Gift and souvenir sellers want a picture keychain: a round picture pendant, a clasp and a key ring in one piece of pocket jewellery. They order many small picture runs, often a few dozen of one design, so the picture has to be added late and cheaply. It must stay clear and unscratched beside keys in a pocket or bag, through rain and damp hands.

The user opens the clasp with one hand, either to take the picture off or to clip the keys to a ring on a bag. The clasp must shut by itself. The keys must be free to turn without twisting the picture.

The maker is a jewellery-findings factory. It has presses, wire and chain machines, turning, cold heading, zinc and lost-wax casting, soldering, enamelling, plating, lacquering and hand assembly. It buys in glass, resin, cord, leather, printed goods and packaging.

| Need | Target or limit |
|---|---|
| Volume | 200,000 a year |
| Factory cost, complete | €0.70 at most |
| Picture in view | at least 22 mm across |
| Length, pulled straight | 110 mm at most |
| Mass without keys | 25 g at most |
| Key ring | 25 mm (1 inch) trade size, to fit the sellers' display cards |
| Keys | holes of 4 mm and larger |
| Bag rings to clip onto | up to 3.5 mm thick |
| Thumb effort | at least 0.8 N to start opening, 3 N at most when fully open |
| Straight pull, no lasting bend | 40 N |
| Hard thumb press with the opening jammed, no lasting bend | 30 N |
| Corrosion | 24 h neutral salt spray (ISO 9227), no base metal showing |

---

**What the loads come to**

Keys weigh little; the real loads are a tug on a snagged bunch and an impatient thumb. Castings scatter, so I design for more than the brief asks: a 50 N straight pull, and 40 N from a thumb while something blocks the gate.

The pull should pass through as few joints as possible, and never through the gate or its spring. The thumb effort needs a spring that is already wound when the clasp is shut.

**Three links in a row**

The pendant hangs by a cast loop (the bail) directly on the clasp's hook. The key ring passes through a swivelling eye at the clasp's other end. Pulled straight, this is about 13.8 + 35.5 + 42 = 91 mm from the pendant's edge to the ring's far side.

| Choice | Taken | Alternative | Why it loses |
|---|---|---|---|
| Link from picture to keys | Clasp alone | 25 mm of chain added | About 116 mm long, over the 110 mm limit |
| Picture size | Stock 25 mm glass | Stock 30 mm or 20 mm glass | 30 mm adds some 3.6 g of glass and 2.4 g of tray, which uses up the whole 25 g; 20 mm shows too little |
| Cover | Glass dome, glued | Poured resin dome | Keys scratch resin, and each pendant must lie level while it cures |
| Clasp | Gate with a lever on the far side | Wire gate pushed inward | The finger holding it open is in the way of the loop being led in |
| | | Sliding bolt | Its stroke and closed spring need a long bore in line with the swivel, so the pull must pass round a hollow |
| Swivel | Headed stem cast on the hook, eye closed round it | Separate turned pin | One more piece and one more joint in the pull, against the cost aim |

**Picture under glass**

Small runs suit a printed paper disc. It is 24.6 mm across and 0.3 mm thick, and is glued into a tray under a bought glass dome 25 mm across and 6 mm high. The recess is 25.4 mm across, so the rim centres the glass with 0.2 mm a side. It is 2.2 mm deep and guards the lowest 1.9 mm of the glass. Glue alone holds the glass, which avoids prongs and the work of closing them. Four shallow rings in the tray's floor key the glue.

**A hook that bends on one side only**

The mouth is open, so the hook's back carries the whole pull. Its centre line lies about 4 mm off the line of pull at the spring's groove, so it bends under 50 × 4 = 200 N mm. The back is therefore 2.1 mm wide, and it thickens from 2.2 mm toward the 5 mm housing. The tip carries no straight pull and is 1.4 mm wide. I estimate the peak at 210 MPa, at the corner where the lever's slot begins, against a yield of about 220 MPa for the zinc.

Behind the housing, the pull runs into a 3.2 mm stem: 50 N / 8.0 mm² = 6 MPa.

**Opening 3.5 mm with one thumb**

Finger, hub and lever are one casting, turning on a rivet between two cheeks. The finger's tip is 12 mm from the pivot and the thumb presses 7.4 mm from it, a ratio of 1.6. At 30° the mouth is 4.2 mm clear, and about 3.6 mm is left between the finger's tip and the crown as the gate swings shut. At 30° a shoulder on the hub meets the end of the slot. When shut, the finger's slanted tip lies against the hook's tip from inside, so an outward push seats it harder.

The spring is a coil hidden in the hub: 0.5 mm wire, 4.3 mm mean diameter, 3.2 turns, about 0.24 N mm per degree. It is wound 38° when shut, so the gate closes by itself, with 0.24 × 38 = 9 N mm still pressing it home.

- Start of opening: 0.24 × 38 / 7.4 = 1.2 N.
- Fully open: 0.24 × 68 / 7.4 = 2.2 N.
- Wire stress when open: 32 × 16.3 / (π × 0.5³) = 1,330 MPa, or about 1,450 MPa with the coil's curvature.

As it winds, the coil's bore shrinks to about 3.7 mm. The sleeve inside it is 3.4 mm, so the coil cannot lock on it.

**A swivel without a pin**

The eye's collar is cast with a 4.7 mm bore, which passes the stem's 4.5 mm head. It is then swaged to 3.5 mm behind the head, leaving 0.5 mm of overlap a side. The stem has 0.3 mm of play in the bore. The collar is 2.7 mm long in a 3.1 mm gap, giving 0.4 mm of end play.

**Keys with 4 mm holes**

Two turns of 1.6 mm wire stack to 3.2 mm, which leaves 0.8 mm in the smallest key hole. Two turns of 2 mm wire would fill it.

**Materials and processes at 200,000 a year**

The cost aim settles zinc die casting for the four shaped pieces. Lost-wax brass needs a new wax for each piece, and a pressed tray needs a solid bail soldered on.

| Piece | Material | Process | What it asks of the shape |
|---|---|---|---|
| Bezel tray | Zinc alloy; copper, nickel, silver flash, lacquer | Die casting, slide for the bail's hole | Parting through the bail's middle, drafted walls |
| Print | Heavy paper | Printed, cut on a steel-rule die | Plain outline |
| Glass dome | Glass | Bought, stock size | Clearance, no clamping |
| Hook body | Zinc alloy; copper, nickel, brass-toned flash, lacquer | Die casting, slide for the slot | Symmetric halves, slot open along the slide |
| Gate | As the hook | Die casting, no slides | Spring pocket open to one face |
| Torsion spring | Music wire, zinc plated | Coiled, stress relieved, plated, baked | Straight legs, loaded to wind tighter |
| Rivet | Brass C260; opaque brass-toned lacquer on both ends | Cold headed, annealed, rolled and then lacquered at assembly | Shallow hollow in one end |
| Swivel eye | As the hook | Die casting, slide for the bore, then swaging | Collar cast wide and short |
| Split ring | Spring steel, plated and lacquered | Wire forming | One radius, gentle crossover |

**Order of assembly**

1. Push the eye over the stem's head and swage its collar in jaws that shut on a stop. Plate the two as a pair.
2. Lay the tray in a nest, glue in the print, then the glass, and let it dry.
3. Put the spring into the gate's pocket. Slide both between the cheeks, slightly open, with the long leg in the hook's groove.
4. Line up the holes on a pilot pin, push in the rivet and roll its hollow end. Rolling to 4.5 mm against a stop keeps the cheeks from pinching the gate.
5. Wipe the rivet's head and rolled end clean and cover each, the hollow too, with a drop of opaque brass-toned lacquer. Put on before rolling, it would crack. It must be thick enough to stay out of the pivot, and dry before the gate is worked.
6. Wind the split ring through the eye, then clip on the pendant.

**Check against the brief**

| Target | Verdict |
|---|---|
| 200,000 a year | Met: the metal pieces come from volume processes, and gluing by hand is some 800 pendants a working day, and lacquering the rivets as many clasps |
| €0.70 | Not costed; served by the zinc castings, stock glass, glued seat and one-piece stem. Pieces, plating and hand work have to be priced before tooling is ordered |
| Picture 22 mm | Met: the print is 24.6 mm, and about 22.7 mm of it shows from straight above through the dome's rounded edge |
| Clear and unscratched, through rain | Glass is harder than brass or nickel-silver keys. That the glue keeps rain and damp hands off the paper isn't shown; glued samples have to be wetted to find out |
| Length 110 mm | Met: about 91 mm taut, 87 mm lying loosely |
| Mass 25 g | Met: 19 g |
| 25 mm ring size | Met: 25.4 mm outside |
| 4 mm key holes | Met: 3.2 mm over both turns |
| 3.5 mm bag rings | Met only at nominal size and with the crown free, with 0.1 mm to spare: 4.2 mm mouth, then about 3.6 mm past the finger's tip as the gate shuts. Casting scatter and plating can use that up, and the picture's bail, if it lies in the crown, takes about 2 mm, as its straight end bridges the curve, so such a ring then doesn't fit. The hook's window must be made some 2.5 mm longer before release |
| Thumb 0.8 to 3 N | Met: 1.2 to 2.2 N |
| Pull 40 N | To be tested; estimated at 210 MPa even at 50 N |
| Jammed press 30 N | To be tested; estimated at up to 210 MPa at the finger's root at 40 N |
| Salt spray | To be tested on the plated pieces and on the set rivet. Left bare, the rivet would miss, as its brass would show from the start; the lacquer covers its head and rolled end, and the rest is hidden in the cheeks and the gate |

**Weak spots I accept**

- A 100 N tug would bend the hook open. A heavier back would cure that but make the clasp clumsier.
- The gate has no lock, so an inward push opens it.
- A spring at the tight end of its tolerance could reach about 1,660 MPa. That is still some 0.69 of the wire's strength.
- Plating takes up some of the swivel's end play, and at the worst tolerances it falls just under 0.2 mm. The swaged length needs confirming on first samples.
- Glue is the pendant's only seal: it is meant to bear splashes, which is still to be tested, and not soaking.
- The rivet's head stands 0.35 mm proud of its cheek and the rolled end 0.15 mm, so keys will in time rub the lacquer on both through to the brass.
- The split ring's turns lie 0.02 mm apart, so they do not pinch at rest.
- The bail stands 1 mm below the tray's back, so the pendant lies slightly tilted on a table.

design.py (build123d, millimetres) builds the pieces and their assembly, and ends with product, the parts list, where each made piece names the folder of its shop programs. Its other words: bodies: what moves as one, the first standing still; joins: how the copies of a body hold; joints: a tree, each at 0 in the pose drawn; after: joints that move first; holds_by: the pair that keeps a setting, or hand, or load; flexible: thin and springy; stops: copies that meet at the end of a range; springs: their two ends; order: each copy with the way it comes from, and how far; show: about six seconds of the product at work; stands: false if it is held, hung or bolted down; set: formed after fitting; comes_out: pulls right out; slack: loose by nature, but captive; in_place: wound, tied or threaded where it sits; yearly: how many are made in a year; spec: the ratings, loads, sizes and flows of such a product; turn: leaves its place by turning.

FILE: design.py
"""Photo pendant keychain: bezel tray with glass dome, swivel lobster clasp and split ring."""
from math import acos, atan2, cos, degrees, hypot, radians, sin, sqrt, tan

from build123d import *


DRAFT = 2  # die-cast walls
CORE_DRAFT = 1  # slides and pins

# Pendant: origin in the middle of the tray's back, bail toward +x
GLASS_D, GLASS_H, GLASS_EDGE = 25, 6, 2.2  # stock 25 mm round cabochon
PRINT_D, PRINT_T = 24.6, 0.3  # clear of the recess's corner
TRAY_D, TRAY_H, TRAY_EDGE = 27.5, 3.6, 0.3
RECESS_D = GLASS_D + 0.4  # seat for the stock 25 mm cabochon
FLOOR = 1.4
KEY_RINGS, KEY_PITCH, KEY_W, KEY_DEPTH = 4, 2.5, 0.6, 0.15  # grooves that key the glue
BAIL_X, BAIL_Z, BAIL_R = 19, 2, 3  # centre and radius of the bail's round end
BAIL_W, BAIL_WAIST_W, BAIL_ROOT_W, BAIL_ROOT_H = 5.6, 4.9, 1.8, 2
BAIL_CROWN, BAIL_EDGE, BAIL_BLEND = 0.45, 0.2, 0.4
BAIL_HOLE_R, BAIL_TIP_R, BAIL_TIP_X = 1.9, 0.7, 16.1

# Hook body: origin on the pivot, stem toward +x, mouth toward -y
HOOK_X, HOOK_R = -11.5, 6  # centre and outer radius of the crown
TAPER = 13  # each flank to the axis
FLANK = HOOK_R + HOOK_X * sin(radians(TAPER))  # pivot to each flank
TIP_W, WINDOW_X = 1.4, -11.4  # the bar at its tip, and the centre of the window's round end
BACK_W, WINDOW_R = 2.1, 3.5
HOOK_T, BODY_T, BODY_EDGE = 2.2, 5, 0.6
RAMP_FROM, RAMP_TO, RAMP_SKEW = -13.5, -2.2, 25  # the back thickens into the cheeks
CHEEK_X, CHEEK_R = -3.2, 0.8
SCARF_X, SCARF, TIP_LAND = -10.3, 35, 0.3  # slanted seat of the gate on the hook's blunt tip
SLOT_W, SLOT_END = 3.1, 5.3
GROOVE_X = -6.6  # seat of the spring's long leg
GROOVE_Y, GROOVE_R = 3.1, 0.3  # its floor runs out shallow and its corners are round, as the pull stretches this side of the back
LEVER_SLOT_X = -4.4  # backs up the hook's tip if the lever is forced the wrong way
STOP_X, STOP_LAND, SLOT_DRAFT = 2.4, 0.5, 0.5  # the slot's end in the back, which stops the open gate
FLANGE_X, FLANGE_D, FLANGE_T, FLANGE_EDGE, FLANGE_FLARE = 5.9, 6, 1, 0.3, 1
SHOULDER_D, SHOULDER_T = 5, 0.6
BORE_D = 3.5  # the eye's bore as swaged
STEM_D = BORE_D - 0.3
HEAD_D, HEAD_T, HEAD_EDGE = 4.5, 1.3, 0.9
SEAT_D, SEAT_FLOOR_D, SEAT_DEPTH = 4.2, 3.6, 0.25  # dished recesses for the rivet's ends
CHEEK_HOLE_D = 2.1

# Gate: origin on the pivot, finger toward -x, lever toward +y
GATE_T, GATE_EDGE = SLOT_W - 0.3, 0.4
GATE_OPEN = 30
FINGER_L, FINGER_W, FINGER_Y, HEEL_Y = 11.9, 1.3, -3.6, -4.1
FINGER_ROOT = -3.5, -2.1
LEVER_L, LEVER_W = 8.9, 3
FINGER_ROOT_R, CORNER_R = 0.8, 0.5
FINGER_THINS_X = -4.5  # from here the finger thins to the hook's thickness
HUB_R, STOP_R = 3.25, 3.8  # the hub, and the shoulder on it that meets the slot's end
PIVOT_HOLE_D, SLEEVE_D = 2.15, 3.4  # the sleeve runs on the rivet over the gate's whole width, and is the coil's arbor
SLEEVE_DRAFT = 0.5  # the sleeve shrinks away from its core, and keeps its wall to the rim
POCKET_D, POCKET_FLOOR, CHANNEL_W = 5.1, 0.7, 1.5
RELIEF_DEPTH, RELIEF_SPARE = 0.8, 6  # depth, and degrees to spare at each end, where the spring's long leg sweeps over the hub

# Torsion spring
WIRE_D, COIL_D, COIL_PITCH, COILS = 0.5, 4.3, 0.51, 3  # music wire
SHORT_LEG, LONG_LEG = 2.8, 6.5
PRELOAD = 38  # degrees wound up with the gate shut: 1.2 N on the lever, 2.2 N when open
# the long leg leaves the coil at LEG_AT, so that its tip lies on the groove's floor; the short leg leaves at TAPER
LEG_AT = degrees(acos((GROOVE_Y - WIRE_D / 2) / hypot(COIL_D / 2, LONG_LEG)) + atan2(COIL_D / 2, LONG_LEG))
COIL_WRAP = 360 * COILS + LEG_AT - TAPER
SPRING_Z = POCKET_FLOOR - GATE_T / 2 + WIRE_D / 2

# Rivet: semi-tubular, its end rolled to 1.5 shanks
RIVET_END_D, RIVET_BORE = 3, 1.4
RIVET_D, RIVET_HEAD_D, RIVET_HEAD_T, RIVET_HOLLOW, RIVET_POINT = 2, 3.5, 0.6, 0.9, 0.2
RIVET_GRIP = BODY_T - 2 * SEAT_DEPTH  # rolled to this length against a stop, so that the cheeks don't pinch the gate

# Swivel eye: origin on the collar's front face, loop toward +x
EYE_L, EYE_R, EYE_SPLAY = 11.7, 5.3, 3  # length, radius of the bow, and each leg to the axis
EYE_BAR, EYE_T, EYE_EDGE = 1.4, 1.7, 0.5
EYE_CORNER, EYE_ROOT = 0.7, 0.3
COLLAR_D, COLLAR_L, COLLAR_EDGE, COLLAR_PROUD = 6.4, 2.7, 0.4, 0.1
CAST_BORE_D = HEAD_D + 0.2  # passes over the stem's head; then the collar is swaged shut behind it
CAST_COLLAR_L = 2.3  # the collar grows to its full length as it is swaged
END_PLAY = 0.4
EYE_X = FLANGE_X + FLANGE_T + SHOULDER_T + END_PLAY
HEAD_X = EYE_X + COLLAR_L

# Split ring: stock 25 mm (1 inch) size, for key holes of 4 mm and more
RING_D, RING_WIRE, CROSSOVER = 25.4, 1.6, 44
RING_R = (RING_D - RING_WIRE) / 2
RING_RISE = RING_WIRE + 0.02

PIVOT_AT, CLASP_TURN = (34.8, -3.8, COLLAR_D / 2), -17.7
PENDANT_AT, PENDANT_TILT, PENDANT_TURN, EYE_ROLL = (0.3, 0, 0), 1.8, -1.4, -21
RING_AT, RING_TILT, RING_TURN = (60.9, -10.6, 3.15), (7, 2.5), 202


def polar(r, angle, z=0):
    return Vector(r * cos(radians(angle)), r * sin(radians(angle)), z)


def nearest(sketch, corner):
    return sketch.vertices().sort_by_distance(corner)[0]


def on_flank(side, x, inset=0):
    """The point at x on the body's back (side 1) or mouth side (-1), inset from its edge."""
    return Vector(x, side * ((FLANK - inset) / cos(radians(TAPER)) - x * tan(radians(TAPER))))


def top_rim(part):
    """The edges round all that faces up."""
    tops = [f for f in part.faces() if f.normal_at().Z > 0.5]
    return [e for f in tops for e in f.edges() if sum(e in g.edges() for g in tops) == 1]


def teardrop(x, r, tip_x, tip_r):
    """Two circles on the x axis and their tangents."""
    lean = degrees(acos((tip_r - r) / (x - tip_x)))
    big, small = Vector(x, 0), Vector(tip_x, 0)
    with BuildSketch() as drop:
        with BuildLine():
            end = ThreePointArc(big + polar(r, lean), big + polar(r, 0), big + polar(r, -lean))
            tip = ThreePointArc(small + polar(tip_r, -lean), small + polar(tip_r, 180), small + polar(tip_r, lean))
            Line(end @ 1, tip @ 0)
            Line(tip @ 1, end @ 0)
        make_face()
    return drop.face()


def bail_core(reach):
    """The hole through the bail, drafted toward -y, to reach in front of its middle."""
    grow = reach * tan(radians(CORE_DRAFT))
    with BuildPart() as core:
        for y, more in ((-reach, grow), (BAIL_W, -BAIL_W * tan(radians(CORE_DRAFT)))):
            with BuildSketch(Plane.XZ.offset(-y)):
                add(teardrop(BAIL_X, BAIL_HOLE_R + more, BAIL_TIP_X, BAIL_TIP_R + more))
        loft()
    return core.part


def make_tray():
    root, end = RECESS_D / 2 + 0.3, BAIL_X + BAIL_R + 0.2
    with BuildPart() as bail:
        for y, sink in ((-BAIL_W / 2 - 0.1, BAIL_CROWN), (0, 0), (BAIL_W / 2 + 0.1, BAIL_CROWN)):
            with BuildSketch(Plane.XZ.offset(y)):
                add(teardrop(BAIL_X, BAIL_R - sink, root, BAIL_ROOT_H / 2 - sink))
        loft()
        with BuildSketch():
            with BuildLine():
                side = ThreePointArc((root, BAIL_ROOT_W / 2), ((root + end) / 2, BAIL_WAIST_W / 2), (end, BAIL_W / 2))
                mirror(side, Plane.XZ)
                Line(side @ 0, (root, -BAIL_ROOT_W / 2))
                Line(side @ 1, (end, -BAIL_W / 2))
            make_face()
        extrude(amount=BAIL_R + 1, both=True, mode=Mode.INTERSECT)
        add(bail_core(BAIL_W), mode=Mode.SUBTRACT)
        cheeks = bail.faces().filter_by(lambda f: len(f.inner_wires()) == 1)
        fillet([e for f in cheeks for e in f.edges() if e.center().X > root + 0.1], BAIL_EDGE)

    slope = tan(radians(DRAFT))
    with BuildPart() as tray:
        with BuildSketch(Plane.XZ) as section:
            Polygon((0, 0), (TRAY_D / 2 - BAIL_Z * slope, 0), (TRAY_D / 2, BAIL_Z), (TRAY_D / 2 - (TRAY_H - BAIL_Z) * slope, TRAY_H),
                    (RECESS_D / 2 + (TRAY_H - FLOOR) * slope, TRAY_H), (RECESS_D / 2, FLOOR), (0, FLOOR), align=None)
            fillet([v for v in section.vertices() if v.X > 0 and abs(v.Y - BAIL_Z) > 0.1], TRAY_EDGE)
            with Locations([(KEY_PITCH * (k + 1), FLOOR) for k in range(KEY_RINGS)]):
                Polygon((-KEY_W / 2, 0), (0, -KEY_DEPTH), (KEY_W / 2, 0), align=None, mode=Mode.SUBTRACT)
        revolve(axis=Axis.Z)
        with Locations((0, 0, BAIL_Z)):
            add(bail.part)
        fillet(tray.edges(Select.NEW), BAIL_BLEND)
    return tray.part


def make_print():
    with BuildPart() as disc:
        with BuildSketch():
            Circle(PRINT_D / 2)
        extrude(amount=PRINT_T)
    return disc.part


def make_cabochon():
    with BuildPart() as glass:
        with BuildSketch(Plane.XZ) as section:
            with BuildLine():
                Polyline((0, GLASS_H), (0, 0), (GLASS_D / 2, 0), (GLASS_D / 2, GLASS_EDGE))
                TangentArc((0, GLASS_H), (GLASS_D / 2, GLASS_EDGE), tangent=(1, 0))
            make_face()
            fillet(nearest(section, (GLASS_D / 2, GLASS_EDGE)), GLASS_EDGE)
        revolve(axis=Axis.Z)
    return glass.part


def slot_core(reach):
    """The gate's slot and the spring's groove, drafted toward -y, to reach in front of the pivot."""
    lean, slope = tan(radians(DRAFT)), tan(radians(SLOT_DRAFT))
    groove, lip, stop = Vector(GROOVE_X, GROOVE_Y), Vector(LEVER_SLOT_X, GROOVE_Y), on_flank(1, STOP_X)
    with BuildPart() as core:
        with BuildSketch():
            Polygon((GROOVE_X - lean * (reach + groove.Y), -reach), (SLOT_END + lean * reach, -reach), (SLOT_END, 0),
                    stop - polar(STOP_LAND, 90 + DRAFT), stop + polar(FLANK, 90 + DRAFT), lip + polar(FLANK, 90 - DRAFT), lip, groove, align=None)
        extrude(amount=SLOT_W, both=True)
        with BuildSketch(Plane.YZ):
            wide, narrow = SLOT_W / 2 + slope * reach, SLOT_W / 2 - slope * reach
            Polygon((-reach, -wide), (reach, -narrow), (reach, narrow), (-reach, wide), align=None)
        extrude(amount=2 * HOOK_R, both=True, mode=Mode.INTERSECT)
        front = core.edges().filter_by(lambda e: e.center().X < LEVER_SLOT_X / 2 and e.center().Y > -reach + 0.1)
        fillet(front.sort_by_distance(lip)[1:], GROOVE_R)
    return core.part


def make_hook_body():
    crown = Vector(HOOK_X, 0)
    window = (on_flank(1, WINDOW_X, BACK_W) + on_flank(-1, WINDOW_X, TIP_W)) / 2
    window_r = FLANK - (BACK_W + TIP_W) / 2 - WINDOW_X * sin(radians(TAPER))
    tail, tip = FLANGE_X + FLANGE_T / 2, HOOK_X + 4
    with BuildPart() as body:
        with BuildSketch() as plan:
            with BuildLine():
                outer = CenterArc(crown, HOOK_R, 90 - TAPER, 180 + 2 * TAPER)
                inner = CenterArc(window, window_r, 90 - TAPER, 180 + 2 * TAPER)
                Polyline(outer @ 0, on_flank(1, tail), on_flank(-1, tail), on_flank(-1, CHEEK_X), on_flank(1, CHEEK_X, BACK_W), inner @ 0)
                Polyline(outer @ 1, on_flank(-1, tip), on_flank(-1, tip, TIP_W), inner @ 1)
            make_face()
            fillet(nearest(plan, on_flank(-1, CHEEK_X)), CHEEK_R)
            fillet(nearest(plan, on_flank(1, CHEEK_X, BACK_W)), WINDOW_R)
        extrude(amount=BODY_T / 2, dir=(0, 0, 1))
        draft(body.faces().filter_by(Plane.XY, reverse=True), Plane.XY, DRAFT)
        with BuildSketch(Plane.XZ.rotated((0, 0, RAMP_SKEW))):
            with BuildLine():
                ramp = Spline((RAMP_FROM, HOOK_T / 2), (RAMP_TO, BODY_T / 2), tangents=((1, 0), (1, 0)))
                Polyline(ramp @ 1, (RAMP_TO, BODY_T), (2 * HOOK_X, BODY_T), (2 * HOOK_X, HOOK_T / 2), ramp @ 0)
            make_face()
        extrude(amount=3 * HOOK_R, both=True, mode=Mode.SUBTRACT)

        # round the edge all along the top, but for the two ends
        ends = on_flank(-1, tip, TIP_W / 2) + Vector(0, 0, HOOK_T / 2), Vector(tail, 0, BODY_T / 2)
        fillet([e for e in top_rim(body) if all((e.center() - p).length > 0.6 for p in ends)], BODY_EDGE)
        with Locations((0, 0, BODY_T / 2 - SEAT_DEPTH)):
            Cone(SEAT_FLOOR_D / 2, SEAT_D / 2, SEAT_DEPTH, align=(Align.CENTER, Align.CENTER, Align.MIN), mode=Mode.SUBTRACT)
        mirror(about=Plane.XY)

        # seat for the gate's finger
        with BuildSketch(Plane.XY.rotated((0, 0, TAPER))):
            with Locations((SCARF_X, -FLANK)):
                land = Vector(-TIP_LAND / tan(radians(SCARF)), TIP_LAND)
                Polygon(land, (land.X, -0.5), (4, -0.5), (4, 2), polar(3, 180 - SCARF), align=None)
        extrude(amount=BODY_T, both=True, mode=Mode.SUBTRACT)

        # flange that flares out of the housing, shoulder, stem and head, all cast
        with BuildSketch() as stem:
            with Locations((FLANGE_X, 0)):
                Polygon((-FLANGE_FLARE, 0), (FLANGE_T, 0), (FLANGE_T, FLANGE_D / 2), (0, FLANGE_D / 2), (-FLANGE_FLARE, FLANGE_D / 2 - FLANGE_FLARE), align=None)
                fillet(stem.vertices().group_by(Axis.Y)[-1], FLANGE_EDGE)
                Rectangle(FLANGE_T + SHOULDER_T, SHOULDER_D / 2, align=Align.MIN)
                Rectangle(HEAD_X - FLANGE_X, STEM_D / 2, align=Align.MIN)
            with Locations((HEAD_X, 0)):
                Rectangle(HEAD_T, HEAD_D / 2, align=Align.MIN)
            fillet(nearest(stem, (HEAD_X + HEAD_T, HEAD_D / 2)), HEAD_EDGE)
        revolve(axis=Axis.X)
        add(slot_core(HOOK_R + 1), mode=Mode.SUBTRACT)
        Hole(CHEEK_HOLE_D / 2)
    return body.part


def spring_pocket():
    """The gate's room for the coil round its sleeve, with a channel whose wall the short leg presses."""
    floor = Plane.XY.offset(POCKET_FLOOR - GATE_T / 2)
    with BuildPart() as pocket:
        with BuildSketch(floor):
            Circle(POCKET_D / 2)
            with Locations(((COIL_D + WIRE_D - CHANNEL_W) / 2, -SHORT_LEG / 2)):
                RectangleRounded(CHANNEL_W, SHORT_LEG + WIRE_D, WIRE_D)
        extrude(amount=GATE_T)
        draft(pocket.faces().filter_by(Plane.XY, reverse=True), floor, -CORE_DRAFT)
        with BuildSketch(floor):
            Circle(SLEEVE_D / 2)
        extrude(amount=GATE_T, taper=SLEEVE_DRAFT, mode=Mode.SUBTRACT)
    return pocket.part


def make_gate():
    heel, tip = (HUB_R, HEEL_Y), ((-FINGER_L, FINGER_Y + FINGER_W), (-FINGER_L, FINGER_Y))
    foot, shoulder = (polar(r, GATE_OPEN - TAPER + degrees(acos(STOP_X / r))) for r in (HUB_R, STOP_R))
    seat = Vector(SCARF_X, -FLANK)
    with BuildPart() as gate:
        with BuildSketch() as plan:
            with BuildLine():
                end = CenterArc((-LEVER_W / 2, LEVER_L - LEVER_W / 2), LEVER_W / 2, 0, 180)
                front = Line(end @ 1, (-LEVER_W, LEVER_L / 2))
                TangentArc(front @ 1, FINGER_ROOT, tangent=front % 1)
                Polyline(FINGER_ROOT, *tip, heel, (HUB_R, 0))
                RadiusArc((HUB_R, 0), foot, -HUB_R)
                Polyline(foot, shoulder, (0, STOP_R), end @ 0)
            make_face()
            fillet(nearest(plan, FINGER_ROOT), FINGER_ROOT_R)
            fillet([nearest(plan, p) for p in ((0, STOP_R), heel, *tip)], CORNER_R)
        extrude(amount=GATE_T / 2, dir=(0, 0, 1))
        draft(gate.faces().filter_by(Plane.XY, reverse=True), Plane.XY, DRAFT)
        with BuildSketch(Plane.XZ):
            Polygon((FINGER_THINS_X, GATE_T / 2), (-FINGER_L, GATE_T / 2), (-FINGER_L, HOOK_T / 2), align=None)
        extrude(amount=HOOK_R, mode=Mode.SUBTRACT)
        fillet(top_rim(gate), GATE_EDGE)
        mirror(about=Plane.XY)

        # slanted tip, which lies on the hook's seat
        with BuildSketch():
            Polygon(seat + polar(3, 180 - SCARF), seat + Vector(-3, -2), seat + polar(-2, 180 - SCARF), align=None)
        extrude(amount=GATE_T, both=True, mode=Mode.SUBTRACT)

        # spring pocket, with a channel for the short leg and a relief for the long one
        add(spring_pocket(), mode=Mode.SUBTRACT)
        with BuildSketch(Plane.XY.offset(GATE_T / 2 - RELIEF_DEPTH)):
            shut, opened = LEG_AT - TAPER, LEG_AT - TAPER + GATE_OPEN
            outer, inner = polar(POCKET_D / 2 - 0.1, shut), polar(COIL_D / 2 - WIRE_D, opened)
            Polygon(outer, outer + polar(LONG_LEG, shut + 90 - RELIEF_SPARE), inner + polar(LONG_LEG, opened + 90 + RELIEF_SPARE), inner, align=None)
            Circle(COIL_D / 2, mode=Mode.SUBTRACT)
        extrude(amount=GATE_T, mode=Mode.SUBTRACT)
        Hole(PIVOT_HOLE_D / 2)
    return gate.part


def spring_path():
    """From the tip of the short leg, round the coil, to the tip of the long leg."""
    height = COIL_PITCH * COIL_WRAP / 360
    coil = Rot(0, 0, TAPER) * Helix(COIL_PITCH, height, COIL_D / 2, center=(0, 0, SPRING_Z))
    return [Line(coil @ 0 - polar(SHORT_LEG, TAPER + 90), coil @ 0), coil, Line(coil @ 1, coil @ 1 + polar(LONG_LEG, LEG_AT + 90))]


def make_spring():
    legs_and_coil = spring_path()
    with BuildPart() as spring:
        with BuildLine() as path:
            add(legs_and_coil)
        with BuildSketch(Plane(legs_and_coil[0] @ 0, z_dir=legs_and_coil[0] % 0)):
            Circle(WIRE_D / 2)
        sweep(path=path.wire(), transition=Transition.TRANSFORMED)
    return spring.part


def make_rivet():
    bore, shank, rim, head = RIVET_BORE / 2, RIVET_D / 2, RIVET_END_D / 2, RIVET_HEAD_D / 2
    with BuildPart() as rivet:
        with BuildSketch(Plane.XZ) as section:
            with BuildLine():
                Polyline((bore, RIVET_GRIP), (bore, RIVET_GRIP - RIVET_HOLLOW), (0, RIVET_GRIP - RIVET_HOLLOW - RIVET_POINT), (0, -RIVET_HEAD_T),
                         (head, -RIVET_HEAD_T), (head, 0), (shank, 0), (shank, RIVET_GRIP))
                under = TangentArc((shank, RIVET_GRIP), (rim - shank + bore, RIVET_GRIP), tangent=(0, 1))
                over = TangentArc((bore, RIVET_GRIP), (rim, RIVET_GRIP), tangent=(0, 1))
                Line(under @ 1, over @ 1)
            make_face()
            fillet(nearest(section, (head, -RIVET_HEAD_T)), RIVET_HEAD_T / 2)
        revolve(axis=Axis.Z)
    return rivet.part


def bore_core(bore, reach):
    """The collar's bore, drafted toward -x, to reach in front of the collar."""
    with BuildPart() as core:
        with BuildSketch(Plane.YZ.offset(COLLAR_L)):
            Circle(bore / 2)
        extrude(amount=COLLAR_L + reach, dir=(-1, 0, 0), taper=-CORE_DRAFT)
    return core.part


def make_eye(bore=BORE_D, collar_d=COLLAR_D, splay=EYE_SPLAY):
    """As swaged; the casting has a wider collar, which holds the legs further apart."""
    with BuildPart() as eye:
        for front, inset, corner, mode in ((COLLAR_PROUD, 0, EYE_CORNER, Mode.ADD), (COLLAR_L - COLLAR_PROUD, EYE_BAR, EYE_ROOT, Mode.SUBTRACT)):
            with BuildSketch() as plan:
                with BuildLine():
                    bow = CenterArc((EYE_L - EYE_R, 0), EYE_R - inset, splay - 90, 180 - 2 * splay)
                    half = (bow @ 1).Y + ((bow @ 1).X - front) * tan(radians(splay))
                    Polyline(bow @ 1, (front, half), (front, -half), bow @ 0)
                make_face()
                fillet(plan.vertices().group_by(Axis.X)[0], corner)
            extrude(amount=EYE_T / 2, taper=DRAFT if mode == Mode.ADD else -DRAFT, mode=mode)
        fillet(eye.faces().sort_by(Axis.Z)[-1].edges(), EYE_EDGE)
        mirror(about=Plane.XY)
        with BuildSketch() as collar:
            Rectangle(COLLAR_L, collar_d / 2, align=Align.MIN)
            fillet(collar.vertices().group_by(Axis.Y)[-1], COLLAR_EDGE)
        revolve(axis=Axis.X)
        add(bore_core(bore, 1), mode=Mode.SUBTRACT)
    return eye.part

def ring_path():
    """Lower turn, crossover in two arcs, upper turn; the crossover's middle lies on +x."""
    half, z = CROSSOVER / 2, RING_RISE / 2
    lower = ThreePointArc(polar(RING_R, half, -z), polar(RING_R, 180, -z), polar(RING_R, -half, -z))
    upper = ThreePointArc(polar(RING_R, half, z), polar(RING_R, 180, z), polar(RING_R, -half, z))
    # both arcs have tangents of one length, and meet halfway between the tangents' ends
    s, c = sin(radians(half)), cos(radians(half))
    t = (sqrt((RING_R * s * c) ** 2 + s * s * ((RING_R * s) ** 2 + z * z)) - RING_R * s * c) / s ** 2
    middle = Vector(RING_R * c + t * s, 0, 0)
    rise = TangentArc(lower @ 1, middle, tangent=lower % 1)
    return [lower, rise, TangentArc(middle, upper @ 0, tangent=rise % 1), upper]

def make_ring():
    arcs = ring_path()
    with BuildPart() as ring:
        with BuildLine() as path:
            add(arcs)
        with BuildSketch(Plane(arcs[0] @ 0, z_dir=arcs[0] % 0)):
            Circle(RING_WIRE / 2)
        sweep(path=path.wire())
    return ring.part


pendant = Pos(PENDANT_AT) * Rot(0, 0, PENDANT_TURN) * Pos(-TRAY_D / 2, 0, 0) * Rot(0, -PENDANT_TILT, 0) * Pos(TRAY_D / 2, 0, 0)
clasp = Pos(PIVOT_AT) * Rot(0, 0, CLASP_TURN)
swivel = clasp * Pos(EYE_X, 0, 0) * Rot(EYE_ROLL, 0, 0)
ring = Pos(RING_AT) * Rot(*RING_TILT, RING_TURN)

if __name__ == "__main__":
    assembly = Compound(children=[
        pendant * make_tray(),  # Bezel tray-1
        pendant * Pos(0, 0, FLOOR) * make_print(),  # Print-1
        pendant * Pos(0, 0, FLOOR + PRINT_T) * make_cabochon(),  # Cabochon-1
        clasp * make_hook_body(),  # Hook body-1
        clasp * Rot(0, 0, TAPER) * make_gate(),  # Gate-1
        clasp * make_spring(),  # Torsion spring-1
        clasp * Pos(0, 0, -RIVET_GRIP / 2) * make_rivet(),  # Rivet-1
        swivel * make_eye(),  # Swivel eye-1
        ring * make_ring(),  # Split ring-1
    ])


def point(place, *xyz):
    return list((place * Pos(*xyz)).position)


def way(place, *xyz):
    return list((place * Pos(*xyz)).position - place.position)


UP, ALONG = [0, 0, 1], way(clasp, 1, 0, 0)
PULL, THUMB = 50, 40  # newtons: a straight pull through the clasp, and a thumb's full force on the lever
PENDANT_SWING = [-40, 85]  # round the crown, from the hook's back to its tip
UNHOOK_TURN, UNHOOK_TRAVEL = 60, 12  # the bail runs round the crown, then off the tip
CROWN, OFF_HOOK = point(clasp, HOOK_X, 0, 0), way(clasp, *polar(1, -20))
short_leg, _, long_leg = spring_path()

product = {
    "name": "Photo pendant keychain with swivel clasp",
    "yearly": 200000,
    "stands": False,
    # "bronze" is the tone of a lacquered brass flash and of the opaque lacquer on the set rivet's ends
    "pieces": {
        "Bezel tray": {"folder": "bezel_tray", "material": "zinc", "finish": "silver"},
        "Print": {"folder": "print", "material": "card", "finish": "black card"},
        "Cabochon": {"bought": "glass cabochon 25 x 6", "material": "glass", "finish": "clear", "grams": 5},
        "Hook body": {"folder": "hook_body", "material": "zinc", "finish": "bronze"},
        "Gate": {"folder": "gate", "material": "zinc", "finish": "bronze"},
        "Torsion spring": {"folder": "torsion_spring", "material": "spring steel", "finish": "zinc steel", "flexible": True},
        "Rivet": {"folder": "rivet", "material": "brass C260", "finish": "bronze", "set": True},
        "Swivel eye": {"folder": "swivel_eye", "material": "zinc", "finish": "bronze", "set": True},
        "Split ring": {"folder": "split_ring", "material": "spring steel", "finish": "bronze"}},
    "bodies": {
        "hook": ["Hook body-1", "Rivet-1", "Torsion spring-1"],
        "gate": ["Gate-1"],
        "eye": ["Swivel eye-1"],
        "ring": ["Split ring-1"],
        "pendant": ["Bezel tray-1", "Print-1", "Cabochon-1"]},
    # the glue, which also fills the gap round the glass and seals the print's edge, is not drawn
    "joins": [["Rivet-1", "Hook body-1", "stake"], ["Print-1", "Bezel tray-1", "glue"], ["Cabochon-1", "Print-1", "glue"]],
    "joints": [
        {"name": "gate", "type": "hinge", "on": "hook", "moves": "gate", "at": PIVOT_AT, "axis": [0, 0, -1], "range": [0, GATE_OPEN]},
        # the swivel turns freely, and keeps no setting
        {"name": "swivel", "type": "hinge", "on": "hook", "moves": "eye", "at": point(swivel, 0, 0, 0), "axis": ALONG, "holds_by": "hand"},
        # the ring is a loose link, which also runs all round through the eye
        {"name": "ring", "type": "ball", "on": "eye", "moves": "ring", "at": point(ring, *polar(RING_R, -CROSSOVER / 2)),
         "axis": ALONG, "slack": True},
        # the bail is a loose link that also flaps on the bar; the shut gate keeps it on, and a hand leads it off
        {"name": "pendant", "type": "turn-slide", "on": "hook", "moves": "pendant", "at": CROWN, "axis": OFF_HOOK, "about": UP,
         "range": {"turn": PENDANT_SWING, "slide": [0, UNHOOK_TRAVEL]}, "after": {"gate": GATE_OPEN, "pendant.turn": UNHOOK_TURN},
         "comes_out": True, "holds_by": "hand"}],
    "stops": [{"joint": "gate", "at": 0, "between": ["Gate-1", "Hook body-1"]},
              {"joint": "gate", "at": GATE_OPEN, "between": ["Gate-1", "Hook body-1"]}],
    "springs": [{"copy": "Torsion spring-1", "from": ["hook", point(clasp, *long_leg @ 1)], "to": ["gate", point(clasp, *short_leg @ 0)]}],
    "order": [
        {"put": ["Hook body-1"]},
        {"put": ["Swivel eye-1"], "from": ALONG, "travel": 10},  # over the stem's head; then the collar is swaged
        {"group": "pendant", "steps": [  # glued and cured lying flat in a nest
            {"put": ["Bezel tray-1"]},
            {"put": ["Print-1"], "from": way(pendant, *UP), "travel": 8},
            {"put": ["Cabochon-1"], "from": way(pendant, *UP), "travel": 10}]},
        # on the bench it is clipped on last, by this same path with the gate held open
        {"put": ["@pendant"], "turn": {"at": CROWN, "axis": UP, "angle": UNHOOK_TURN}, "from": OFF_HOOK, "travel": 40},
        {"group": "gate", "steps": [{"put": ["Gate-1"]}, {"put": ["Torsion spring-1"], "from": UP, "travel": 6}]},
        # it goes in a little open, so that its nose passes the hook's tip
        {"put": ["@gate"], "turn": {"at": PIVOT_AT, "axis": UP, "angle": -8}, "path": [way(clasp, 2, -2, 0), way(clasp, 0, -16, 0)]},
        {"put": ["Rivet-1"], "from": [0, 0, -1], "travel": 8},  # the riveter's pilot pin lines up the holes, and leads the rivet by its hollow
        {"put": ["Split ring-1"], "in_place": "wound"}],
    "show": [
        {"move": {"gate": GATE_OPEN}, "seconds": 0.8},
        {"move": {"pendant.turn": UNHOOK_TURN}, "seconds": 0.7},
        {"move": {"pendant.slide": UNHOOK_TRAVEL}, "seconds": 0.7},
        {"move": {"pendant.slide": 0}, "seconds": 0.7},
        {"move": {"pendant.turn": 0}, "seconds": 0.7},
        {"move": {"gate": 0}, "seconds": 0.4},
        {"move": {"swivel": 360}, "seconds": 2}],
    "spec": {"size": [87, None, None], "grams": 19,
             "loads": [{"on": "Split ring-1", "newtons": PULL, "way": ALONG, "at": point(ring, *polar(RING_R, CLASP_TURN - RING_TURN))},
                       {"on": "Bezel tray-1", "newtons": PULL, "way": way(clasp, -1, 0, 0)},
                       {"on": "Hook body-1", "newtons": PULL, "way": way(clasp, -1, 0, 0), "at": point(clasp, HOOK_X - HOOK_R + TIP_W, 0, 0)},
                       {"joint": "gate", "newton_metres": THUMB * (LEVER_L - LEVER_W / 2) / 1000}]}}
